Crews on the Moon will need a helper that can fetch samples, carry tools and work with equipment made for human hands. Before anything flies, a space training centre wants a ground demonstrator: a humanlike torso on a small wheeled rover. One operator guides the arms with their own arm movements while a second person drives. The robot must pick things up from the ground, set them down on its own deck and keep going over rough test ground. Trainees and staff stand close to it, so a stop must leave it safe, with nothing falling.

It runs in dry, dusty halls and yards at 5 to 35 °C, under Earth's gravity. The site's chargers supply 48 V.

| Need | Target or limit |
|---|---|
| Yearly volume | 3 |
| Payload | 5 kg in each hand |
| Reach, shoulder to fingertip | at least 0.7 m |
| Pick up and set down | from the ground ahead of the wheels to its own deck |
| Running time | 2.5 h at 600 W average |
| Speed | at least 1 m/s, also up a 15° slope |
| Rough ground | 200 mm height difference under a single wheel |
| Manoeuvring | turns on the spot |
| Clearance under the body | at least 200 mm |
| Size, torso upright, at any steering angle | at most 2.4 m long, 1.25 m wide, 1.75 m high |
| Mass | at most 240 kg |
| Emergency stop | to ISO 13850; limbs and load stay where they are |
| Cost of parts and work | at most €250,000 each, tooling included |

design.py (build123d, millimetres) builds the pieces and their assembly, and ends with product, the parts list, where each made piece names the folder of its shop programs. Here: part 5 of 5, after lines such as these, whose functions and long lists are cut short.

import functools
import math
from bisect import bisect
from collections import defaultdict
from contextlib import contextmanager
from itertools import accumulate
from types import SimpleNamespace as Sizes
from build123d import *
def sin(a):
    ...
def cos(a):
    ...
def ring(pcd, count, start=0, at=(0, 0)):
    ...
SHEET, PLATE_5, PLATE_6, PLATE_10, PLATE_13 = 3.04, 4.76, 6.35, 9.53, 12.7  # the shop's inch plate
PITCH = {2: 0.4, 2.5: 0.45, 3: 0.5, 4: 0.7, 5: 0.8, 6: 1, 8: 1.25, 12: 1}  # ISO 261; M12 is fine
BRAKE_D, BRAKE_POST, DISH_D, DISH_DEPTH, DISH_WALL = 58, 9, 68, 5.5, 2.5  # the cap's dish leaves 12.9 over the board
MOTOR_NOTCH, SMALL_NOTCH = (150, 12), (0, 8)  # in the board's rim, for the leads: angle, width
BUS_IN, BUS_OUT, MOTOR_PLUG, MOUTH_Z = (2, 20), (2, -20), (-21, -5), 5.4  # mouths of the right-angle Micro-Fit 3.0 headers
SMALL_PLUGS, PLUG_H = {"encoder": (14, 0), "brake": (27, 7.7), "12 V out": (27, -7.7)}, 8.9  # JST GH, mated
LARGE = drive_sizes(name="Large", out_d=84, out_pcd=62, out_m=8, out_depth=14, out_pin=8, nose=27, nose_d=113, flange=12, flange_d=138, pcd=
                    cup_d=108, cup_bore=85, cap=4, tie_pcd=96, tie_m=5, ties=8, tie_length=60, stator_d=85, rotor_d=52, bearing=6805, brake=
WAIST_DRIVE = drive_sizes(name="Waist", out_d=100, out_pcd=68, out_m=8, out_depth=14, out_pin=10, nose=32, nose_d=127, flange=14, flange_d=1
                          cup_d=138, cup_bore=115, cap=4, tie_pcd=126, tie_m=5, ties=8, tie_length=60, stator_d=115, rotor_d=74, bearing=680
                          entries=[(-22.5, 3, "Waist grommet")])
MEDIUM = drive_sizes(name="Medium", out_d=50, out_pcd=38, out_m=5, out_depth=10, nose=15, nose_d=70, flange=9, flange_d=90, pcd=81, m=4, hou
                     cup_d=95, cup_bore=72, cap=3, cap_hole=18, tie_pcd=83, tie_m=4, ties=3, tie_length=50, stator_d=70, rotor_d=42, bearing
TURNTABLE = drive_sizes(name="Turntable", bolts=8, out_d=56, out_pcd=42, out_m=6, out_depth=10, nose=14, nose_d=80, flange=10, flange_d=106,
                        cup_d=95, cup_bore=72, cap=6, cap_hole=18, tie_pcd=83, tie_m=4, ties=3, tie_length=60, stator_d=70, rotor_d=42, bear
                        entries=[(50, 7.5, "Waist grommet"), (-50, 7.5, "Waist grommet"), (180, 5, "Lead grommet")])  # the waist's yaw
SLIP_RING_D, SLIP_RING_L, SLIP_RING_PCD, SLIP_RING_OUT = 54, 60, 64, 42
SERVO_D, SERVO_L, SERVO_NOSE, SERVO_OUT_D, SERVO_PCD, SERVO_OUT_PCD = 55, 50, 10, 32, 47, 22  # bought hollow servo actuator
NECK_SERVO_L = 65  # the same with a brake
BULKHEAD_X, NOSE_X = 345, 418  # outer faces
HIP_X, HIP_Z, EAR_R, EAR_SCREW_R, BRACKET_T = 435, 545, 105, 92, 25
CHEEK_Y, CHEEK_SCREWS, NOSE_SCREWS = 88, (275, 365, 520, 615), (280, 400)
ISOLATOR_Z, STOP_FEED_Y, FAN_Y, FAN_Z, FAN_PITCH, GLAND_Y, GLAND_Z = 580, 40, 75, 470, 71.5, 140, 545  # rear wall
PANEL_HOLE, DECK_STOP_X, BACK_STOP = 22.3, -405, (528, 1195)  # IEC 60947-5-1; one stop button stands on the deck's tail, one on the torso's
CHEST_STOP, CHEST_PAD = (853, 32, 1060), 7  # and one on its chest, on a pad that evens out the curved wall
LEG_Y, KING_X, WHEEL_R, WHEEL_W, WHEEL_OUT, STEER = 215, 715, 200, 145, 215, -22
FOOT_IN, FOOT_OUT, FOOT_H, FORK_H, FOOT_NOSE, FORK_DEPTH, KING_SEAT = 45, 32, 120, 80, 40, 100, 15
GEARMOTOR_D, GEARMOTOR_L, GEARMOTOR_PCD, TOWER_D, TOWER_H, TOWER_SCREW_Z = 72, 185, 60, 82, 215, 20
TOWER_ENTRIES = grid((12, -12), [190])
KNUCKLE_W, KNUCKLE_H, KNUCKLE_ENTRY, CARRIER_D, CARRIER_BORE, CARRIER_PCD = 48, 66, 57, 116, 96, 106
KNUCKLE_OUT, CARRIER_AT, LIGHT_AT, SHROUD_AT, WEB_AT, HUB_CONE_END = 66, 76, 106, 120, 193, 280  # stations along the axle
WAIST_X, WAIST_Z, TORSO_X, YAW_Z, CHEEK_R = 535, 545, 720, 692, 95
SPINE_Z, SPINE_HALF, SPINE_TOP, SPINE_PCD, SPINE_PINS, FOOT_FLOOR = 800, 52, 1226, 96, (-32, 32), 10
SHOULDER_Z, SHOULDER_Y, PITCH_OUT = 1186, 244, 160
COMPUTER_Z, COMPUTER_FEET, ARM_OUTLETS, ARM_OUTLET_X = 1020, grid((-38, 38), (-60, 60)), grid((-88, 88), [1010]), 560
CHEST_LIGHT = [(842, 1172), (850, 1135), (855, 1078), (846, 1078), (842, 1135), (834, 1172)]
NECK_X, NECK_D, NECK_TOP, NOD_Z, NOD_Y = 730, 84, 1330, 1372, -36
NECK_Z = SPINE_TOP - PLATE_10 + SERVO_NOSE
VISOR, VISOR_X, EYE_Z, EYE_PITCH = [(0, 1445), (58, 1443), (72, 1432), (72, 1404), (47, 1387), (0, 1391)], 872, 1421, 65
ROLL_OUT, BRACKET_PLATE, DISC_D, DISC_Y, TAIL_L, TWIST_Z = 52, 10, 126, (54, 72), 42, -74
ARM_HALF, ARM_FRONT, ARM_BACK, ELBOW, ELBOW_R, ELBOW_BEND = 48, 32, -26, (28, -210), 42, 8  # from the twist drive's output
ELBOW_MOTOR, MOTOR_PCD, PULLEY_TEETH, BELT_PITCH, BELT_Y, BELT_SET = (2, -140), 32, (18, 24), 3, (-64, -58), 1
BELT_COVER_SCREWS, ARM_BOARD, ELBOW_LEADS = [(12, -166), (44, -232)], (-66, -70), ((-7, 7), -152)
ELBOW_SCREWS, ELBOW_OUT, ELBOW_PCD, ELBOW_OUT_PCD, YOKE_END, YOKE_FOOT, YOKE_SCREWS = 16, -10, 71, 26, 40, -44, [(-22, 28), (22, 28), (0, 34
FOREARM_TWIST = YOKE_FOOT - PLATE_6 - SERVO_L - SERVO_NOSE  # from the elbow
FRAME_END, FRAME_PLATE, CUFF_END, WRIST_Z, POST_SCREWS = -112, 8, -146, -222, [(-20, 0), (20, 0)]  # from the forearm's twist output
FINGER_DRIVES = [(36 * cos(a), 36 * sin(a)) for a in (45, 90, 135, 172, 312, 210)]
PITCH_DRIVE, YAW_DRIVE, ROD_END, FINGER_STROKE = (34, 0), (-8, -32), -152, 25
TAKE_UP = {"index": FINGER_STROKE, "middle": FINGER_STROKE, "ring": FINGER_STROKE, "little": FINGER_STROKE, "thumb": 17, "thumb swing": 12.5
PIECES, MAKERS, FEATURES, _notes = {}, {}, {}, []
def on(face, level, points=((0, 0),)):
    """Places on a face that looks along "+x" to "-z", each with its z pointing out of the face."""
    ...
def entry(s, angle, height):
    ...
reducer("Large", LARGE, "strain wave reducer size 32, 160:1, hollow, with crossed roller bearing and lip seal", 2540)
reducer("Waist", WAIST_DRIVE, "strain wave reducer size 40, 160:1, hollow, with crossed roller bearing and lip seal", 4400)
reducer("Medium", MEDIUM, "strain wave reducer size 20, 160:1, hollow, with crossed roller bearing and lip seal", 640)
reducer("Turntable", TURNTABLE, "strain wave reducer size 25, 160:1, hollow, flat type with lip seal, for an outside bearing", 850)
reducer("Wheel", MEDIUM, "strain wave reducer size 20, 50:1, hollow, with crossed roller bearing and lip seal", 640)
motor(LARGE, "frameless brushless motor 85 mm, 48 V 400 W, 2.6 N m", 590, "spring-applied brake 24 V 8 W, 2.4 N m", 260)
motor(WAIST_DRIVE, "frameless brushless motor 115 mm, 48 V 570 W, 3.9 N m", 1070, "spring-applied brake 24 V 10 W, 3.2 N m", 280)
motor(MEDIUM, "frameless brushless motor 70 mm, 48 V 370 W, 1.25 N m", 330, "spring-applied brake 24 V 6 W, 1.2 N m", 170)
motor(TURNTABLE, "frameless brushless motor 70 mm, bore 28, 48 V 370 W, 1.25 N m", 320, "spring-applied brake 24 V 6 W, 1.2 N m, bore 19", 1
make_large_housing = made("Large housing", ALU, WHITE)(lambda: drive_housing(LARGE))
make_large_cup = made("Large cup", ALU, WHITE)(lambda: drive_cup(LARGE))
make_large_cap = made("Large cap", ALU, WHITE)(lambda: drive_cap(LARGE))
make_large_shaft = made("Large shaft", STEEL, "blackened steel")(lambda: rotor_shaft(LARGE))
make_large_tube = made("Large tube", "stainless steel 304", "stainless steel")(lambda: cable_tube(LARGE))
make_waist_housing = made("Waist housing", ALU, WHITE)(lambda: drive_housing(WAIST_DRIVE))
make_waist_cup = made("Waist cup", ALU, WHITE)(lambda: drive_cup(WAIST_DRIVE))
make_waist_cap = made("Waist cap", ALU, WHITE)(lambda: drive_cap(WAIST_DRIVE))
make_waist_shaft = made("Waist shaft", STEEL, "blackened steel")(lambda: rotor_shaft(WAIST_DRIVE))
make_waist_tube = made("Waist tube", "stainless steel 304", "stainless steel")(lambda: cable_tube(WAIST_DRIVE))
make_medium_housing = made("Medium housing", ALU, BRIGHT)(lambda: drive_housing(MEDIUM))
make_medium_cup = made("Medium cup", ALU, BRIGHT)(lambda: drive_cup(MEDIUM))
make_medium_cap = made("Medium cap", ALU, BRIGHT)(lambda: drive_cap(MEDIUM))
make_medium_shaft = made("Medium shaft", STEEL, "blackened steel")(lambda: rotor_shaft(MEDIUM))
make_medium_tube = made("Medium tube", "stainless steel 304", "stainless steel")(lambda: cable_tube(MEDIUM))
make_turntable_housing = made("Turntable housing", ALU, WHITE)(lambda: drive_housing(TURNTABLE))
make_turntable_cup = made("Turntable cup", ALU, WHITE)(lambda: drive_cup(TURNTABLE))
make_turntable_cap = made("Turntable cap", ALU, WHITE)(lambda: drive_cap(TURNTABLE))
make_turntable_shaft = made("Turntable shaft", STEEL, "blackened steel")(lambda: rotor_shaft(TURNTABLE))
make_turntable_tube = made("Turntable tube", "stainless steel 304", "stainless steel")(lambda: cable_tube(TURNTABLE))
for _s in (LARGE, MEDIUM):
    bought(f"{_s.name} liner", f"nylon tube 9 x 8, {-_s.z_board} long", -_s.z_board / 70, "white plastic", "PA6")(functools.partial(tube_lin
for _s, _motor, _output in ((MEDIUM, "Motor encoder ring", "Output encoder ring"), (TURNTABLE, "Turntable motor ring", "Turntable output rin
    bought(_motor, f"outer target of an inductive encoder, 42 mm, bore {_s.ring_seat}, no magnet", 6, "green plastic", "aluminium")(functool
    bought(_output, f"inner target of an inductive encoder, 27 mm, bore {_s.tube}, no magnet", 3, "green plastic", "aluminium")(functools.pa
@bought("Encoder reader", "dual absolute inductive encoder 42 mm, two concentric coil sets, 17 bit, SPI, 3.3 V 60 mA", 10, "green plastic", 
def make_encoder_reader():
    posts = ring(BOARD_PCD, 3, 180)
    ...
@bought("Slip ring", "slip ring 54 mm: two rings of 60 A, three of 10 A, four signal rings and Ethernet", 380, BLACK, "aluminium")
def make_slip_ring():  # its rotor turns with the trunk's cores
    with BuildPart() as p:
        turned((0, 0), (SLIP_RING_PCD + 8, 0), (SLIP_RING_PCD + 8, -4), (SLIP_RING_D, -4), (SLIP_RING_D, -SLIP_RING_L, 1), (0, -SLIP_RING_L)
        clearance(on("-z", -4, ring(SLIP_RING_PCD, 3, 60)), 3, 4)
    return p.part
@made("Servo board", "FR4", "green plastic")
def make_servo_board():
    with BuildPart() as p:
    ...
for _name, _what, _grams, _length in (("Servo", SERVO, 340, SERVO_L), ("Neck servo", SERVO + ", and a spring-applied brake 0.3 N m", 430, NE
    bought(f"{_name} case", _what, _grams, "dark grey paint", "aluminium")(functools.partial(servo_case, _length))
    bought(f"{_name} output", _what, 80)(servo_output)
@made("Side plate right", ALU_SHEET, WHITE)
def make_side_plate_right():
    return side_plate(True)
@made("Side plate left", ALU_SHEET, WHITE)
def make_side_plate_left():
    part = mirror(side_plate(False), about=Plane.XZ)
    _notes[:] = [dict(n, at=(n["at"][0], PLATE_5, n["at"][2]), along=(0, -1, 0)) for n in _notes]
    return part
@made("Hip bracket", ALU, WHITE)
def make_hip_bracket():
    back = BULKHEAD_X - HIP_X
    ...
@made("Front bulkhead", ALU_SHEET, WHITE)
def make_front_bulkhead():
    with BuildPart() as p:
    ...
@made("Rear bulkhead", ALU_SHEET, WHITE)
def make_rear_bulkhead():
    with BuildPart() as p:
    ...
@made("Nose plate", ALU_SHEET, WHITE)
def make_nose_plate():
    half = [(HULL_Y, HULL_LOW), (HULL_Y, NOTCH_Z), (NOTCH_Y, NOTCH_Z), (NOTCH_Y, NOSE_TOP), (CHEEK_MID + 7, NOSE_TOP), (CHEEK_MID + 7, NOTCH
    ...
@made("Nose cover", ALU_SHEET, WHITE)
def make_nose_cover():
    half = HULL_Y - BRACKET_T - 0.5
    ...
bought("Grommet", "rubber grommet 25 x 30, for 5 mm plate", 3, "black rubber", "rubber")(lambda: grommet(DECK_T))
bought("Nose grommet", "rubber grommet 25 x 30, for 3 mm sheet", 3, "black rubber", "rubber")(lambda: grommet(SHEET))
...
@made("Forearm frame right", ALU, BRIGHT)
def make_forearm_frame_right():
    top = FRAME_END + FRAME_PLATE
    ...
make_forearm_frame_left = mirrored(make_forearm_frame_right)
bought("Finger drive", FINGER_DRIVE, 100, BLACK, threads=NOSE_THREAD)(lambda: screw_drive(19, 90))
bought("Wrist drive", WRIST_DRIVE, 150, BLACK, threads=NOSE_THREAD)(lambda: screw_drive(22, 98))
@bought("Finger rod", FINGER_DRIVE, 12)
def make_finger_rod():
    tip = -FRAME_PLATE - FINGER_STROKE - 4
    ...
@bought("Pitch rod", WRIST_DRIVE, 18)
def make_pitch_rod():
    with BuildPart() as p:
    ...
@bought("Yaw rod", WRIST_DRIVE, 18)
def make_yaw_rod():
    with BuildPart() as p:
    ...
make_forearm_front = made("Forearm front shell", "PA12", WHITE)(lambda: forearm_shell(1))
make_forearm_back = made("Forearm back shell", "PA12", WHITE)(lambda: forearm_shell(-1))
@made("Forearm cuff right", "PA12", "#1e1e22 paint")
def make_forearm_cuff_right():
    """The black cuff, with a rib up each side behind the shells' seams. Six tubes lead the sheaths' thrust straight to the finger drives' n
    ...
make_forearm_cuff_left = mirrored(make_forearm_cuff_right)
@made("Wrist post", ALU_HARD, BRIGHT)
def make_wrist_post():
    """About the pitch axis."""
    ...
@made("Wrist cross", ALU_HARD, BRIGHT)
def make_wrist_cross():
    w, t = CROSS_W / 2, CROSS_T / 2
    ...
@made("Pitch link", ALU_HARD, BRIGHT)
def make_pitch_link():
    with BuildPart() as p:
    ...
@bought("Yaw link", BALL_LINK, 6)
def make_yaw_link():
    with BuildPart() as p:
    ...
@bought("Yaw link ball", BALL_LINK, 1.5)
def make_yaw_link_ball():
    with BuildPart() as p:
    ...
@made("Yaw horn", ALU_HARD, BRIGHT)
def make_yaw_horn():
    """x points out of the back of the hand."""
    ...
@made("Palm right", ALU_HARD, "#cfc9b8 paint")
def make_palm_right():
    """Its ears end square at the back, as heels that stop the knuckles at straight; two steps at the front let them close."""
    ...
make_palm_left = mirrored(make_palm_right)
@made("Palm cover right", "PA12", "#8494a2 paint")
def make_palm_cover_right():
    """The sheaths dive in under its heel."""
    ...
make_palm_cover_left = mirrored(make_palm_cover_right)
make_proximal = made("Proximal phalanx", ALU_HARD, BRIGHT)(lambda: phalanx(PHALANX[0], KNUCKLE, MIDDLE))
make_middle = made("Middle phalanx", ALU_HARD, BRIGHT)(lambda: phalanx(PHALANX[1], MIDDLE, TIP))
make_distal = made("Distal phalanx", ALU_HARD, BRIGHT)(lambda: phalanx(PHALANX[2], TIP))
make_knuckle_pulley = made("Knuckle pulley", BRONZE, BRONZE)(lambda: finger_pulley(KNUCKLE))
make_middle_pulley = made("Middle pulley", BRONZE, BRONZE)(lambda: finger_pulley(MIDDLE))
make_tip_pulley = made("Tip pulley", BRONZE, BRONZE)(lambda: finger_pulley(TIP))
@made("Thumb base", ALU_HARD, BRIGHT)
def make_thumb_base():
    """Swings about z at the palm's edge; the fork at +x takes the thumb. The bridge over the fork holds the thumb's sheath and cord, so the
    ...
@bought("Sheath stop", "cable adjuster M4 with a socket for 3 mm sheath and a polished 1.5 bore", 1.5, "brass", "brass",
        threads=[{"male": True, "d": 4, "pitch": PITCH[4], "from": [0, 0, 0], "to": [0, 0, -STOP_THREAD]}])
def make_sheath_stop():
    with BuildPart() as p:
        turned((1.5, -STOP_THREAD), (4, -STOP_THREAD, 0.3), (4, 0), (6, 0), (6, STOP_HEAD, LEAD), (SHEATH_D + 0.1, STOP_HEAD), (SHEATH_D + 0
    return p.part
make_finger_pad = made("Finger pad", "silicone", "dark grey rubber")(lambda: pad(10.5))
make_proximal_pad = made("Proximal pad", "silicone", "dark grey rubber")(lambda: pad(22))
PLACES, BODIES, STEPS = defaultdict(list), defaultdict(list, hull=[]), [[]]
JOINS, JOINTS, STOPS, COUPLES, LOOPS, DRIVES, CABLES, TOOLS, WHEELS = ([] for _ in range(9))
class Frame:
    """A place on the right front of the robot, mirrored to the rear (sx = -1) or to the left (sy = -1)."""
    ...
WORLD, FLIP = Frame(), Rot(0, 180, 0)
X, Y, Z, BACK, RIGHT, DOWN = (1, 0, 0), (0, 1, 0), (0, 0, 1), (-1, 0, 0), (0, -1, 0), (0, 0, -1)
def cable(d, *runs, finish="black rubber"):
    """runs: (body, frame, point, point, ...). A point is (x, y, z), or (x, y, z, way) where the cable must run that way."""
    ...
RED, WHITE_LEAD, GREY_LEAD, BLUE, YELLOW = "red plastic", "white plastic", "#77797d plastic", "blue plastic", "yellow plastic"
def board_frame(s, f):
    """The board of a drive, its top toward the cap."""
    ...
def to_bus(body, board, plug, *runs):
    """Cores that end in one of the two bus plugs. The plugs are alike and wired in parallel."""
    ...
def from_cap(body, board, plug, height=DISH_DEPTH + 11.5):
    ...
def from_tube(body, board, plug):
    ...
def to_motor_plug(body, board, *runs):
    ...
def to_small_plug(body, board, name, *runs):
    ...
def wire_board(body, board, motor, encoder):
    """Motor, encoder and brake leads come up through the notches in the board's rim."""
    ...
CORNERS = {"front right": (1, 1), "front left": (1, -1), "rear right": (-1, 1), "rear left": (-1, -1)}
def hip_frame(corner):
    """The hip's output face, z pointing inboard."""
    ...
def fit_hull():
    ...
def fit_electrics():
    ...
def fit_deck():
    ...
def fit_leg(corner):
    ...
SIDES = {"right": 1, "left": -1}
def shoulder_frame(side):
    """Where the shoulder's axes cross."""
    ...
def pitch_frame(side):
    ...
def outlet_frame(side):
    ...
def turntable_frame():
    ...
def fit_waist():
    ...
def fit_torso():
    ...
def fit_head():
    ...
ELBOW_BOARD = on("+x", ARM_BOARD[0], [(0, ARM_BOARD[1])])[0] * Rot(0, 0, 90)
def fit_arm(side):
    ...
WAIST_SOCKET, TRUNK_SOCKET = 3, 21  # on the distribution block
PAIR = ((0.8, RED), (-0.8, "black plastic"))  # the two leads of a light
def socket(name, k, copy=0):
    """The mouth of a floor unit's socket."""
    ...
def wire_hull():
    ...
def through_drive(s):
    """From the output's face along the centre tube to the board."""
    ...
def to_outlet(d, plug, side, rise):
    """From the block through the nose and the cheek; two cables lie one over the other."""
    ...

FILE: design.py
def wire_leg(corner):
    sx, sy = CORNERS[corner]
    leg, steer, f, hip = corner + " leg", corner + " steering", Frame(Location(), sx, sy), hip_frame(corner)
    king = f * Pos(KING_X, -LEG_Y, WHEEL_R)
    tower, pin = king * Pos(0, 0, FOOT_H / 2), king * Rot(0, 0, STEER * sx * sy)
    axle = pin * Plane((0, 0, 0), x_dir=Z, z_dir=RIGHT).location
    plugs = [socket("Distribution", (12 if sx > 0 else 0) + (k if sy > 0 else 11 - k)) for k in range(2 if sx > 0 else 3)]
    start = lambda k: ("hull", WORLD, (*plugs[k], Z))
    cable(7, start(0), ("hull", f, (120, -125, 500), (BULKHEAD_X, -GLAND_Y - 6, GLAND_Z, X), (405, -180, HIP_Z), (HIP_X, -230, HIP_Z, RIGHT)), ("hull", hip, *through_drive(LARGE)))
    from_tube("hull", board_frame(LARGE, hip), BUS_IN)
    if sx > 0:
        out = outlet_frame(corner.split()[1])
        to_outlet(10, plugs[1], corner.split()[1], -5.5)
        ways = [[("hull", out, (20, 5, 32, X)), ("hull", f, (497, -134, 490)), (leg, f, (556, -161, 434))], [("hull", out, (20, -5, 32, X)), ("hull", f, (474, -132, 476)), (leg, f, (534, -161, 445), (566, -188, 449))]]
    else:
        ways = [[start(1 + k), ("hull", f, (130, -100 + 20 * k, 510), (BULKHEAD_X, 4 - GLAND_Y, GLAND_Z + 5 - 10 * k, X), (450, -135, 530 - 20 * k)), (leg, f, *way)] for k, way in enumerate(([(565, -175, 470)], [(545, -158, 452), (584, -196, 446)]))]
    for way, (y, z) in zip(ways, TOWER_ENTRIES):
        cable(9, *way, (leg, tower, (-84, y, z, X), (-58 if y < 0 else -52, y, z, X)))
    top = tower * Pos(0, 0, GEARMOTOR_L + BRAKE_POST)
    to_bus(leg, top, BUS_IN, (leg, top, (-52, 12, -4, X), (-42, 11, 4, Z), (-30, 8, 12.6, X), (-9, 4, 11)))
    wire_board(leg, Frame(top.place()), (*ring(52, 1, MOTOR_NOTCH[0])[0], -BRAKE_POST, (-0.5, 0.3, 1)), [(27, -7, -BRAKE_POST, Z)])
    cable(6, (leg, tower, (-58, -12, 190, DOWN), (-58, 0, 130, DOWN), (-58, 0, 100, DOWN), (-87, -31, 57), (-57, -89, 42)), (steer, axle, (KNUCKLE_H / 2 + 14, 0, KNUCKLE_ENTRY, BACK), (20, 0, KNUCKLE_ENTRY, BACK),
          (0, 0, KNUCKLE_ENTRY + 20, Z), (0, 0, WEB_AT + MEDIUM.z_dish, Z)))
    board, lead = Frame(board_frame(MEDIUM, axle * Pos(0, 0, WEB_AT)).place()), CARRIER_AT + 10
    from_cap(steer, board, BUS_IN)
    to_small_plug(steer, board, "12 V out", (steer, board, (-6.5, 0, 15.5, X), (4, -5, 13.3, X), (23, -7.7, 13, X)))
    for y, finish in PAIR:
        cable(1.4, (steer, axle, (6.5, y, WEB_AT + MEDIUM.z_dish + 2, DOWN), (11, y, lead - 1, X), (40, y, lead - 1, X), (46, y, lead, X), (60, y, lead, X), (70.5, y, lead + 11, Z), (70.5, y, LIGHT_AT, Z)), finish=finish)


def wire_torso():
    w, t, table, pitch = "waist pitch", "waist yaw", turntable_frame(), WORLD * on("-y", -CHEEK_Y, [WAIST])[0]
    top, low, back, board = COMPUTER_Z + 52, COMPUTER_Z - 52, SPINE_BACK - 14, board_frame(TURNTABLE, table)
    inlet, outlet, _ = (table * entry(TURNTABLE, angle, height) for angle, height, _ in TURNTABLE.entries)
    cap = YAW_OUT + TURNTABLE.z_cap
    for side, sy in SIDES.items():
        f = Frame(sy=sy)
        start, arch = ("hull", outlet_frame(side), (-20, 0, 32, (-1, 0.25, 0))), (("hull", f, (550, -93, 712)), (w, f, (596, -42, 700)))
        if sy > 0:
            to_outlet(7, socket("Distribution", WAIST_SOCKET), side, 5.5)
            cable(7, start, ("hull", f, (484, -130, 636), (510, -122, 690)), *arch, (w, f, (630, -32, 645), (650, -44, 600)), (w, inlet, (0, 0, 1, DOWN), (0, 0, -11, DOWN)))
        else:
            to_outlet(11, socket("Distribution", TRUNK_SOCKET), side, 5.5)
            cable(11, start, ("hull", f, (461, -132, 625, (0.8, 0, 0.6)), (490, -129, 650), (516, -118, 690)), *arch,
                  (w, f, (636, -26, 640), (660, -10, 555, (0.05, 0.15, -1))), (w, WORLD, (TORSO_X - SLIP_RING_D / 2, 0, cap - SLIP_RING_OUT, X)))
            cable(11, (t, WORLD, (TORSO_X, 0, cap, Z), (TORSO_X, 0, YAW_Z, Z), (TORSO_X, 0, SPINE_Z + 12, Z), (690, 0, 875), (655, 0, 910), (640, 0, low, Z)))
        cable(7, (t, f, (635, -38, top, Z), (645, -34, 1135), (680, -28, SHOULDER_Z - 12)), (t, pitch_frame(side), (0, 0, MEDIUM.z_dish, Z)))
        from_cap(t, board_frame(MEDIUM, pitch_frame(side)), BUS_IN)
    cup = pitch * entry(WAIST_DRIVE, *WAIST_DRIVE.entries[0][:2])
    cable(7, (w, outlet, (0, 0, -11, Z), (0, 0, 1, Z)), (w, WORLD, (660, 49, 560), (636, 44, 514)), (w, cup, (0, 0, 3, DOWN), (0, 0, -11, DOWN)))
    for hole, plug, y in ((inlet, BUS_IN, 1), (outlet, BUS_OUT, -1)):
        to_bus(w, board, plug, (w, hole, (0, 0, -11, DOWN)), (w, board, (-13, 14 * y, 12.5), (-6, 9 * y, 8)))
    to_bus(w, board_frame(WAIST_DRIVE, pitch), BUS_IN, (w, cup, (0, 0, -11, DOWN)), (w, board_frame(WAIST_DRIVE, pitch), (-34, -13, 5), (-22, -8, 13, X), (-8, 2, 11)))
    cable(3, (w, WORLD, (TORSO_X + TURNTABLE.cup_bore / 2, 0, SENSOR_FEED, X), (SENSOR[0] + 8, 0, SENSOR_FEED, X)))
    to_small_plug(w, board, "12 V out", (w, board, (TURNTABLE.cup_bore / 2, 0, 5, BACK), (32.5, -3, 9.5, Z), (30, -5.5, 12.8, (-1, -1, 0))))
    for y, finish in PAIR:
        cable(1.4, (t, WORLD, (SPINE_BACK, y, COMPUTER_Z, X), (SPINE_FRONT, y, COMPUTER_Z + 15), (830, y, 1075), (CHEST_LIGHT[3][0] - 0.5, y, 1085, X)), finish=finish)
    cable(4, (t, WORLD, (back - 28, -12, top, Z), (612, -6, 1160), (BACK_STOP[0] + 40, 0, BACK_STOP[1], BACK)), finish=YELLOW)
    cable(4, (t, WORLD, (SPINE_BACK, 16, COMPUTER_Z, X), (SPINE_FRONT, 26, COMPUTER_Z + 25), (CHEST_STOP[0] - 40, *CHEST_STOP[1:], X)), finish=YELLOW)
    cable(4, (t, WORLD, (back - 20, 12, top, Z), (660, 8, 1112), (710, 0, 1123), (NECK_X, 0, NECK_Z - SERVO_NOSE - NECK_SERVO_L, Z)))
    for y, reach, body, end in ((-24, 568, "neck pitch", [(720, -56, 1385), (800, -50, 1405), (VISOR_X - 23, -36, EYE_Z, X)]), (0, 585, "neck yaw", [(NECK_X - SERVO_D / 2, 0, NOD_Z - 4, X)]),
                                (24, 575, "neck pitch", [(720, 56, 1385), (800, 50, 1405), (VISOR_X - 23, 36, EYE_Z, X)])):
        cable(4, (t, WORLD, (back, y, top, Z), (654, y, 1230, Z), (656, y, 1272), (630, y, 1292), (reach + 18, y, 1296), (reach, y, 1324)), (body, WORLD, (610, y, 1350), (665, y * 1.4, 1350), *end), finish=GREY_LEAD)


def wire_arm(side):
    roll, arm, elbow, twisted = (f"{side} {name}" for name in ("shoulder roll", "arm twist", "elbow", "forearm twist"))
    f, s = Frame(sy=SIDES[side]), shoulder_frame(side)
    upper, barrel = s * Pos(0, 0, TWIST_Z), s * on("+x", ROLL_OUT)[0]
    fore = upper * Pos(ELBOW[0], 0, ELBOW[1]) * Rot(0, -ELBOW_BEND, 0)
    twist, tail, jacket = fore * Pos(0, 0, FOREARM_TWIST), MEDIUM.z_cup - TAIL_L, 24
    cable(12, ("waist yaw", f, (SPINE_BACK - 22, -52, 1010, RIGHT), (600, -88, 1010, BACK), (548, -88, 1010, BACK), (500, -100, 975), (430, -125, 948), (362, -155, 968), (353, -180, 1025), (405, -205, 1097), (495, -225, 1148)),
          (roll, barrel, (0, 7, tail - 10, Z), (0, 7, MEDIUM.z_board - jacket, Z)))
    cable(11, (roll, barrel, (0, -7, MEDIUM.z_board - jacket, DOWN), (0, -7, tail, DOWN)), (roll, s, (-124, -20, -34), (-108, -28, -68), (-70, -10, -62), (-40, 0, -56, X)))
    for plug in (BUS_IN, BUS_OUT):
        from_cap(roll, board_frame(MEDIUM, barrel), plug, jacket)
    # The jacket ends in the saddle: loose high-flex cores go on through the lined tube, free to twist over 110 mm
    cable(6.5, (roll, s, (-40, 0, -56, X), (-20, 0, -56, X)), (roll, upper, (0, 0, -2, DOWN)), (arm, upper, through_drive(MEDIUM)[1]))
    twist_board, elbow_board = board_frame(MEDIUM, upper * Rot(0, 0, 90)), upper * ELBOW_BOARD
    from_tube(arm, twist_board, BUS_IN)
    from_cap(arm, twist_board, BUS_OUT)
    cable(5, (arm, upper, (0, 0, MEDIUM.z_dish + 4, DOWN), (-15, 0, -116, BACK), (-38, 0, -116, BACK)))
    to_bus(arm, elbow_board, BUS_IN, (arm, upper, (-38, 0, -116, BACK), (-51, -4, -103, Z), (-51.5, -3, -82, Z)))
    to_bus(arm, elbow_board, BUS_OUT, (arm, upper, (-54, 35, -120, RIGHT), (-52, 14, -105, Z), (-52, 5, -82, Z)))
    plain, feed = Frame(elbow_board.place()), (ELBOW_MOTOR[0] - 22.5, 20, ELBOW_MOTOR[1], BACK)
    cable(4, (arm, upper, feed, (-40, 12, -130), (-50, 0, -116)), finish=RED)  # phases, thermistor, encoder and brake, which part at the board
    to_motor_plug(arm, plain, (arm, upper, (-50, 0, -116)), (arm, plain, (-33, 14, 11)))
    for name, y in (("encoder", 3), ("brake", 7.7)):
        to_small_plug(arm, plain, name, (arm, upper, (-50, 0, -116)), (arm, plain, (-25, y + 6, 15, X), (SMALL_PLUGS[name][0] - 6, y, 14.5, X)))
    slot = YOKE_FOOT - PLATE_6 / 2
    for x, y, loop, end in zip((-47, -40), ELBOW_LEADS[0], ([(-116, -18, -172), (-150, -18, -206), (-140, -14, -250), (-89, -6, -267)], [(-105, 4, -165), (-134, -4, -190), (-122, -6, -220), (-71, 0, -240)]),
                               ([(elbow, fore, (-45, -3, slot, X), (-SERVO_D / 2 + 8, -3, slot - 1.3, X))],
                                [(elbow, fore, (-45, 2, slot + 0.5, X), (-10, 1, slot + 0.5, X), (1, 0, slot - 11, DOWN)), (twisted, twist, (0, 0, -3, DOWN), (0, 14, -16, Y), (0, 26.5, -16, Y))])):
        cable(3.5, (arm, upper, (x, 35, -121, RIGHT), (-33, y + 10, -138, (0, -0.7, -1)), (-48, y, ELBOW_LEADS[1], BACK), (-62, y, ELBOW_LEADS[1], BACK), *loop), *end, finish=WHITE_LEAD)
    tops = sorted([(*at, FRAME_END + FRAME_PLATE + length) for spots, length in ((FINGER_DRIVES, 90), ((PITCH_DRIVE, YAW_DRIVE), 98)) for at in spots], key=lambda p: math.atan2(p[1], p[0]))
    for a, b in zip(map(Vector, tops), map(Vector, tops[1:])):
        way = Vector(b.X - a.X, b.Y - a.Y).normalized()
        mid = (a + b) / 2
        cable(3, (twisted, twist, (*(a + way), Z), (mid.X, mid.Y, max(a.Z, b.Z) + 11, tuple(way)), (*(b - way), DOWN)))


def lay_out():
    fit_hull()
    for corner in CORNERS:
        fit_leg(corner)
        wire_leg(corner)
    fit_waist()
    fit_electrics()
    fit_deck()
    fit_torso()
    fit_head()
    for side in SIDES:
        fit_arm(side)
        wire_arm(side)
    wire_hull()
    wire_torso()


def both(**moves):
    """The same moves on the right and on the left."""
    return {f"{side} {name.replace('_', ' ')}": value for side in SIDES for name, value in moves.items()}


def grip(share):
    """Closes both hands by a share of the finger drives' stroke."""
    return {f"{side} {finger} rod": round(share * TAKE_UP[finger] * 0.55, 1) for side in SIDES for finger in ("index", "middle", "ring", "little", "thumb")}


SHOW = [{"light": True, "move": {**both(shoulder_pitch=25, elbow=70, forearm_twist=30), "neck yaw": 30}, "seconds": 0.8},
        {"move": {"roll": 500, "neck yaw": -30}, "seconds": 1},
        {"move": {**{corner + " steering": -STEER * sx * sy for corner, (sx, sy) in CORNERS.items()}, "neck yaw": 0}, "seconds": 0.6},
        {"move": {corner + " leg": 20 for corner in CORNERS}, "seconds": 0.7},
        {"move": {corner + " leg": 0 for corner in CORNERS}, "seconds": 0.6},
        {"move": {"waist pitch": 45, "neck pitch": 20, **both(shoulder_pitch=55, shoulder_roll=8, arm_twist=25, elbow=25, forearm_twist=0, wrist_pitch=20)}, "seconds": 1},
        {"move": grip(1), "seconds": 0.7},
        {"move": {"waist pitch": 0, "neck pitch": 10, **both(shoulder_pitch=40, shoulder_roll=20, elbow=80, wrist_pitch=0, wrist_yaw=12)}, "seconds": 0.9},
        {"move": {"waist yaw": -165}, "seconds": 1.2},
        {"move": {"neck pitch": 25, **both(shoulder_pitch=28, shoulder_roll=5, elbow=40, wrist_yaw=0)}, "seconds": 0.6},
        {"move": grip(0), "seconds": 0.7}]

def threads(name):
    """The tapped holes of a bought unit."""
    MAKERS[name]()
    return [{"male": False, "d": n["d"], "pitch": PITCH[n["d"]], "from": list(n["at"]), "to": list(Vector(n["at"]) + Vector(n["along"]) * n["depth"])} for n in FEATURES[name] if n["kind"] == "tap"]


def copies(name):
    return [place * MAKERS[name]() for place in PLACES[name]]


if __name__ == "__main__":
    lay_out()
    assembly = Compound(children=[
        *copies("Floor"),  # Floor
        *copies("Sill"),  # Sill
        *copies("Button screw M5x12"),  # Button screw M5x12
        *copies("Front bulkhead"),  # Front bulkhead
        *copies("Grommet"),  # Grommet
        *copies("Rear bulkhead"),  # Rear bulkhead
        *copies("Lead grommet"),  # Lead grommet
        *copies("Top rail"),  # Top rail
        *copies("Screw M6x16"),  # Screw M6x16
        *copies("Hip bracket"),  # Hip bracket
        *copies("Large housing"),  # Large housing
        *copies("Large stator"),  # Large stator
        *copies("Large shaft"),  # Large shaft
        *copies("Large rotor"),  # Large rotor
        *copies("Bearing 6805 inner"),  # Bearing 6805 inner
        *copies("Bearing 6805 outer"),  # Bearing 6805 outer
        *copies("Large wave washer"),  # Large wave washer
        *copies("Large cup"),  # Large cup
        *copies("Large wave generator"),  # Large wave generator
        *copies("Large brake"),  # Large brake
        *copies("Large brake disc"),  # Large brake disc
        *copies("Screw M3x25"),  # Screw M3x25
        *copies("Motor encoder ring"),  # Motor encoder ring
        *copies("Large reducer"),  # Large reducer
        *copies("Large reducer output"),  # Large reducer output
        *copies("Large tube"),  # Large tube
        *copies("Large liner"),  # Large liner
        *copies("Output encoder ring"),  # Output encoder ring
        *copies("Encoder reader"),  # Encoder reader
        *copies("Servo board"),  # Servo board
        *copies("Screw M3x14"),  # Screw M3x14
        *copies("Large cap"),  # Large cap
        *copies("Screw M5x60"),  # Screw M5x60
        *copies("Screw M6x40"),  # Screw M6x40
        *copies("Screw M8x20"),  # Screw M8x20
        *copies("Cross beam"),  # Cross beam
        *copies("Side plate right"),  # Side plate right
        *copies("Countersunk screw M4x12"),  # Countersunk screw M4x12
        *copies("Hull light"),  # Hull light
        *copies("Side plate left"),  # Side plate left
        *copies("Aerial"),  # Aerial
        *copies("Leg hub"),  # Leg hub
        *copies("Dowel 6x20"),  # Dowel 6x20
        *copies("Leg sleeve"),  # Leg sleeve
        *copies("Screw M8x25"),  # Screw M8x25
        *copies("Dowel 4x12"),  # Dowel 4x12
        *copies("Leg cone"),  # Leg cone
        *copies("Screw M5x20"),  # Screw M5x20
        *copies("Foot right"),  # Foot right
        *copies("Dowel 6x16"),  # Dowel 6x16
        *copies("Screw M6x20"),  # Screw M6x20
        *copies("Foot cover"),  # Foot cover
        *copies("Screw M4x8"),  # Screw M4x8
        *copies("Bearing 6004 inner"),  # Bearing 6004 inner
        *copies("Bearing 6004 outer"),  # Bearing 6004 outer
        *copies("Steering gearmotor"),  # Steering gearmotor
        *copies("Steering output"),  # Steering output
        *copies("Screw M5x30"),  # Screw M5x30
        *copies("Screw M3x8"),  # Screw M3x8
        *copies("Steering tower"),  # Steering tower
        *copies("Tower grommet"),  # Tower grommet
        *copies("Screw M4x10"),  # Screw M4x10
        *copies("Hub carrier"),  # Hub carrier
        *copies("Hub light"),  # Hub light
        *copies("Medium housing"),  # Medium housing
        *copies("Medium stator"),  # Medium stator
        *copies("Medium shaft"),  # Medium shaft
        *copies("Medium rotor"),  # Medium rotor
        *copies("Bearing 6803 inner"),  # Bearing 6803 inner
        *copies("Bearing 6803 outer"),  # Bearing 6803 outer
        *copies("Medium wave washer"),  # Medium wave washer
        *copies("Medium cup"),  # Medium cup
        *copies("Wheel wave generator"),  # Wheel wave generator
        *copies("Medium brake"),  # Medium brake
        *copies("Medium brake disc"),  # Medium brake disc
        *copies("Screw M3x20"),  # Screw M3x20
        *copies("Wheel reducer"),  # Wheel reducer
        *copies("Wheel reducer output"),  # Wheel reducer output
        *copies("Medium tube"),  # Medium tube
        *copies("Medium cap"),  # Medium cap
        *copies("Screw M4x50"),  # Screw M4x50
        *copies("Screw M4x25"),  # Screw M4x25
        *copies("Knuckle"),  # Knuckle
        *copies("Rim"),  # Rim
        *copies("Wheel web"),  # Wheel web
        *copies("Tyre"),  # Tyre
        *copies("Hub cone"),  # Hub cone
        *copies("Insert M4"),  # Insert M4
        *copies("Wheel shroud"),  # Wheel shroud
        *copies("Screw M4x90"),  # Screw M4x90
        *copies("Screw M5x14"),  # Screw M5x14
        *copies("Hub cap"),  # Hub cap
        *copies("Kingpin"),  # Kingpin
        *copies("Dowel 8x45"),  # Dowel 8x45
        *copies("Dowel 8x30"),  # Dowel 8x30
        *copies("Screw M8x30"),  # Screw M8x30
        *copies("Foot left"),  # Foot left
        *copies("Waist drive plate"),  # Waist drive plate
        *copies("Waist housing"),  # Waist housing
        *copies("Waist stator"),  # Waist stator
        *copies("Waist shaft"),  # Waist shaft
        *copies("Waist rotor"),  # Waist rotor
        *copies("Waist wave washer"),  # Waist wave washer
        *copies("Waist cup"),  # Waist cup
        *copies("Waist grommet"),  # Waist grommet
        *copies("Waist wave generator"),  # Waist wave generator
        *copies("Waist brake"),  # Waist brake
        *copies("Waist brake disc"),  # Waist brake disc
        *copies("Waist reducer"),  # Waist reducer
        *copies("Waist reducer output"),  # Waist reducer output
        *copies("Waist tube"),  # Waist tube
        *copies("Waist cap"),  # Waist cap
        *copies("Screw M8x40"),  # Screw M8x40
        *copies("Waist tie"),  # Waist tie
        *copies("Waist bearing plate"),  # Waist bearing plate
        *copies("Waist trunnion"),  # Waist trunnion
        *copies("Waist deck"),  # Waist deck
        *copies("Dowel 5x16"),  # Dowel 5x16
        *copies("Turntable housing"),  # Turntable housing
        *copies("Turntable stator"),  # Turntable stator
        *copies("Turntable shaft"),  # Turntable shaft
        *copies("Turntable rotor"),  # Turntable rotor
        *copies("Turntable wave washer"),  # Turntable wave washer
        *copies("Turntable cup"),  # Turntable cup
        *copies("Turntable wave generator"),  # Turntable wave generator
        *copies("Turntable brake"),  # Turntable brake
        *copies("Turntable brake disc"),  # Turntable brake disc
        *copies("Turntable motor ring"),  # Turntable motor ring
        *copies("Turntable reducer"),  # Turntable reducer
        *copies("Turntable reducer output"),  # Turntable reducer output
        *copies("Turntable tube"),  # Turntable tube
        *copies("Turntable output ring"),  # Turntable output ring
        *copies("Turntable cap"),  # Turntable cap
        *copies("Screw M4x60"),  # Screw M4x60
        *copies("Turntable bearing outer"),  # Turntable bearing outer
        *copies("Turntable bearing inner"),  # Turntable bearing inner
        *copies("Slip ring"),  # Slip ring
        *copies("Screw M3x10"),  # Screw M3x10
        *copies("Waist nose"),  # Waist nose
        *copies("Range sensor"),  # Range sensor
        *copies("Screw M6x30"),  # Screw M6x30
        *copies("Drive cheek"),  # Drive cheek
        *copies("Cable outlet"),  # Cable outlet
        *copies("Outlet nut"),  # Outlet nut
        *copies("Dowel 10x24"),  # Dowel 10x24
        *copies("Trunnion bearing inner"),  # Trunnion bearing inner
        *copies("Trunnion bearing outer"),  # Trunnion bearing outer
        *copies("Bearing cheek"),  # Bearing cheek
        *copies("Waist fairing right"),  # Waist fairing right
        *copies("Screw M4x16"),  # Screw M4x16
        *copies("Waist fairing left"),  # Waist fairing left
        *copies("Screw M6x60"),  # Screw M6x60
        *copies("Nose plate"),  # Nose plate
        *copies("Nose grommet"),  # Nose grommet
        *copies("Nose cover"),  # Nose cover
        *copies("Battery"),  # Battery
        *copies("Button screw M6x12"),  # Button screw M6x12
        *copies("Hull computer"),  # Hull computer
        *copies("Button screw M4x12"),  # Button screw M4x12
        *copies("Converter"),  # Converter
        *copies("Contactor"),  # Contactor
        *copies("Fuse"),  # Fuse
        *copies("Safety relay"),  # Safety relay
        *copies("Radio"),  # Radio
        *copies("Distribution"),  # Distribution
        *copies("Brake chopper"),  # Brake chopper
        *copies("Fan"),  # Fan
        *copies("Screw M4x30"),  # Screw M4x30
        *copies("Isolator"),  # Isolator
        *copies("Panel nut"),  # Panel nut
        *copies("Charge socket"),  # Charge socket
        *copies("Deck base"),  # Deck base
        *copies("Tray side"),  # Tray side
        *copies("Tray wall"),  # Tray wall
        *copies("Tray divider"),  # Tray divider
        *copies("End skirt"),  # End skirt
        *copies("Middle skirt"),  # Middle skirt
        *copies("Stop button"),  # Stop button
        *copies("Rear skirt"),  # Rear skirt
        *copies("Corner block"),  # Corner block
        *copies("Handle"),  # Handle
        *copies("Latch knob"),  # Latch knob
        *copies("Lid catch"),  # Lid catch
        *copies("Countersunk screw M5x16"),  # Countersunk screw M5x16
        *copies("Front lid"),  # Front lid
        *copies("Lid cleat"),  # Lid cleat
        *copies("Lid stop"),  # Lid stop
        *copies("Lid strike"),  # Lid strike
        *copies("Middle lid"),  # Middle lid
        *copies("Lid pad"),  # Lid pad
        *copies("Spine foot"),  # Spine foot
        *copies("Screw M6x35"),  # Screw M6x35
        *copies("Spine base"),  # Spine base
        *copies("Screw M6x25"),  # Screw M6x25
        *copies("Dowel 6x14"),  # Dowel 6x14
        *copies("Rear spine plate"),  # Rear spine plate
        *copies("Spine web"),  # Spine web
        *copies("Shoulder mount"),  # Shoulder mount
        *copies("Medium wave generator"),  # Medium wave generator
        *copies("Medium reducer"),  # Medium reducer
        *copies("Medium reducer output"),  # Medium reducer output
        *copies("Neck deck"),  # Neck deck
        *copies("Servo case"),  # Servo case
        *copies("Servo output"),  # Servo output
        *copies("Neck servo case"),  # Neck servo case
        *copies("Neck servo output"),  # Neck servo output
        *copies("Countersunk screw M3x16"),  # Countersunk screw M3x16
        *copies("Front spine plate"),  # Front spine plate
        *copies("Chest shell"),  # Chest shell
        *copies("Collar"),  # Collar
        *copies("Chest light"),  # Chest light
        *copies("Screw M4x12"),  # Screw M4x12
        *copies("Chest computer"),  # Chest computer
        *copies("Back shell"),  # Back shell
        *copies("Back grommet"),  # Back grommet
        *copies("Neck"),  # Neck
        *copies("Screw M4x14"),  # Screw M4x14
        *copies("Screw M3x12"),  # Screw M3x12
        *copies("Head bracket"),  # Head bracket
        *copies("Helmet"),  # Helmet
        *copies("Visor"),  # Visor
        *copies("Insert M3"),  # Insert M3
        *copies("Stereo camera"),  # Stereo camera
        *copies("Magnet"),  # Magnet
        *copies("Crown"),  # Crown
        *copies("Shoulder bracket"),  # Shoulder bracket
        *copies("Screw M5x16"),  # Screw M5x16
        *copies("Outer arm plate"),  # Outer arm plate
        *copies("Elbow reducer"),  # Elbow reducer
        *copies("Elbow reducer output"),  # Elbow reducer output
        *copies("Elbow wave generator"),  # Elbow wave generator
        *copies("Screw M4x18"),  # Screw M4x18
        *copies("Elbow motor"),  # Elbow motor
        *copies("Elbow motor shaft"),  # Elbow motor shaft
        *copies("Motor pulley"),  # Motor pulley
        *copies("Reducer pulley"),  # Reducer pulley
        *copies("Elbow belt"),  # Elbow belt
        *copies("Belt cover right"),  # Belt cover right
        *copies("Screw M3x16"),  # Screw M3x16
        *copies("Forearm flange right"),  # Forearm flange right
        *copies("Countersunk screw M3x12"),  # Countersunk screw M3x12
        *copies("Elbow yoke"),  # Elbow yoke
        *copies("Inner arm plate"),  # Inner arm plate
        *copies("Elbow trunnion"),  # Elbow trunnion
        *copies("Twist ring"),  # Twist ring
        *copies("Medium liner"),  # Medium liner
        *copies("Arm front cover"),  # Arm front cover
        *copies("Arm back cover"),  # Arm back cover
        *copies("Screw M3x6"),  # Screw M3x6
        *copies("Hand fuse"),  # Hand fuse
        *copies("Shoulder saddle"),  # Shoulder saddle
        *copies("Roll ring"),  # Roll ring
        *copies("Button screw M6x20"),  # Button screw M6x20
        *copies("Shoulder tail"),  # Shoulder tail
        *copies("Forearm frame right"),  # Forearm frame right
        *copies("Forearm grommet"),  # Forearm grommet
        *copies("Finger drive"),  # Finger drive
        *copies("Finger rod"),  # Finger rod
        *copies("Wrist drive"),  # Wrist drive
        *copies("Pitch rod"),  # Pitch rod
        *copies("Yaw rod"),  # Yaw rod
        *copies("Wrist post"),  # Wrist post
        *copies("Yaw link"),  # Yaw link
        *copies("Yaw link ball"),  # Yaw link ball
        *copies("Forearm cuff right"),  # Forearm cuff right
        *copies("Sheath stop"),  # Sheath stop
        *copies("Wrist cross"),  # Wrist cross
        *copies("Dowel 5x22"),  # Dowel 5x22
        *copies("Pitch link"),  # Pitch link
        *copies("Dowel 3x10"),  # Dowel 3x10
        *copies("Palm right"),  # Palm right
        *copies("Proximal phalanx"),  # Proximal phalanx
        *copies("Knuckle pulley"),  # Knuckle pulley
        *copies("Proximal pad"),  # Proximal pad
        *copies("Middle phalanx"),  # Middle phalanx
        *copies("Middle pulley"),  # Middle pulley
        *copies("Dowel 3x16"),  # Dowel 3x16
        *copies("Finger pad"),  # Finger pad
        *copies("Distal phalanx"),  # Distal phalanx
        *copies("Tip pulley"),  # Tip pulley
        *copies("Dowel 4x36"),  # Dowel 4x36
        *copies("Thumb base"),  # Thumb base
        *copies("Dowel 4x16"),  # Dowel 4x16
        *copies("Dowel 4x28"),  # Dowel 4x28
        *copies("Palm cover right"),  # Palm cover right
        *copies("Yaw horn"),  # Yaw horn
        *copies("Dowel 5x30"),  # Dowel 5x30
        *copies("Forearm front shell"),  # Forearm front shell
        *copies("Forearm back shell"),  # Forearm back shell
        *copies("Screw M5x18"),  # Screw M5x18
        *copies("Belt cover left"),  # Belt cover left
        *copies("Forearm flange left"),  # Forearm flange left
        *copies("Forearm frame left"),  # Forearm frame left
        *copies("Forearm cuff left"),  # Forearm cuff left
        *copies("Palm left"),  # Palm left
        *copies("Palm cover left"),  # Palm cover left
    ])

    product = {
        "name": "Lunar centaur robot",
        "yearly": 3,
        "pieces": {name: {**PIECES[name], **({"threads": threads(name)} if "bought" in PIECES[name] and threads(name) else {})} for name in PLACES},
        "bodies": dict(BODIES),
        "joins": JOINS,
        "joints": JOINTS,
        "stops": STOPS,
        "couples": COUPLES,
        "loops": LOOPS,
        "drives": DRIVES,
        "tools": TOOLS,
        "rolls": {"along": [cos(STEER), sin(STEER), 0], "wheels": WHEELS},
        # Supply rails
        #   48 V battery rail, 80 A: battery, fuse, isolator, distribution block (8 mm cables, 16 mm2). Fused branches: charge socket 20 A, each converter and the chest computer 7.5 A.
        #   48 V drive rail, 80 A: from the block through the main poles of two contactors in series, back to the block. Fused branches: torso 60 A, waist 20 A, each hip 15 A,
        #     each front corner 20 A, each rear steering and wheel 15 A. The brake chopper takes what the motors feed back. The hull computer shares the 80 A out by current limits.
        #   48 V control rail, 7.5 A: through the contactors' second poles. It alone feeds every brake coil, gate driver and controller, and the built-in drivers' enable inputs; no motor can feed it.
        #   24 V 5 A and 12 V 10 A, twice: the two converters; safety relay and contactor coils, fans, hull computer, radio, light strips, each on a fuse of 1 to 5 A.
        #   12 V 1 A and 5 V 1 A in the torso: the chest computer's converters; chest light, camera.
        #   12 V 0.7 A and 3.3 V 0.6 A on each servo board: its own converters; gate drive, controller, encoders, hub light or radar.
        # Drives: each hybrid cable carries the drive rail, the control rail and a CAN pair. A servo board gives 10 A, 20 A peak, and pulses its brake down to 24 V.
        # Its keyed plugs are bus in, bus out (or the CAN terminator), motor with thermistor, encoders (SPI, two selects), brake and 12 V out.
        #   4 leg motors, brakes, encoders: the board under each hip cap; 7 mm cable (2.5 mm2) from the block through the bulkhead and the lined centre tube.
        #   4 steering motors, brakes, encoders: the board in each tower; 9 mm cable (2.5 mm2) from the block (at the front by way of the cable outlet).
        #   4 wheel motors, brakes, encoders, hub lights: the board in each hub; 9 mm cable to the tower, 6 mm (1.5 mm2) on through the knuckle.
        #   Waist yaw and pitch motors, brakes, encoders, radar: their boards; a 7 mm cable of their own by way of the right outlet, looped on from the yaw board.
        #   Chest computer: the 11 mm trunk (2 x 8 mm2, control and battery rails, stop lines, Ethernet) by way of the left outlet, the slip ring and the yaw drive's centre tube.
        #   2 shoulder pitch motors, brakes, encoders: their boards; 7 mm cables on 15 A outlets of the chest computer.
        #   Shoulder roll, arm twist and elbow motors, brakes, encoders: their boards in a chain on a 20 A outlet; 12 mm loop from the back, 11 mm loop round the shoulder,
        #     6.5 mm of loose cores through the twist drive, 5 mm to the elbow (2.5 mm2 throughout).
        #   Forearm twist servo, 2 wrist and 6 finger drives in each arm, all 48 V with built-in CAN drivers: from the elbow's board through the two 5 A hand fuses;
        #     two white 3.5 mm loops behind the elbow and 3 mm jumpers from drive to drive (0.5 mm2; 2.5 A with all eight at their rating).
        #   2 neck servos: built-in CAN drivers and brakes; 4 mm cables on 3 A outlets of the chest computer. Camera and microphones: two grey 4 mm cables to the chest computer.
        # Stop circuit: each button opens both channels of the safety relay (yellow cables), whose two outputs hold the contactors (3 mm). These cut the drive rail and the control rail,
        #   so the bridges go dead and every brake closes, in steering, wrists and fingers too.
        # Fans: 3 mm cables from the converters. Aerials: 3 mm coaxial cables from the radio. A blue payload lead lies in the rear left compartment.
        "cables": CABLES,
        "order": STEPS[0],
        "show": SHOW,
        "carries": [{"on": ["Middle lid-1"], "newtons": 50}],
        "spec": {"grams": 195000, "volts": 48, "watts": 600, "run_hours": 2.5},
    }
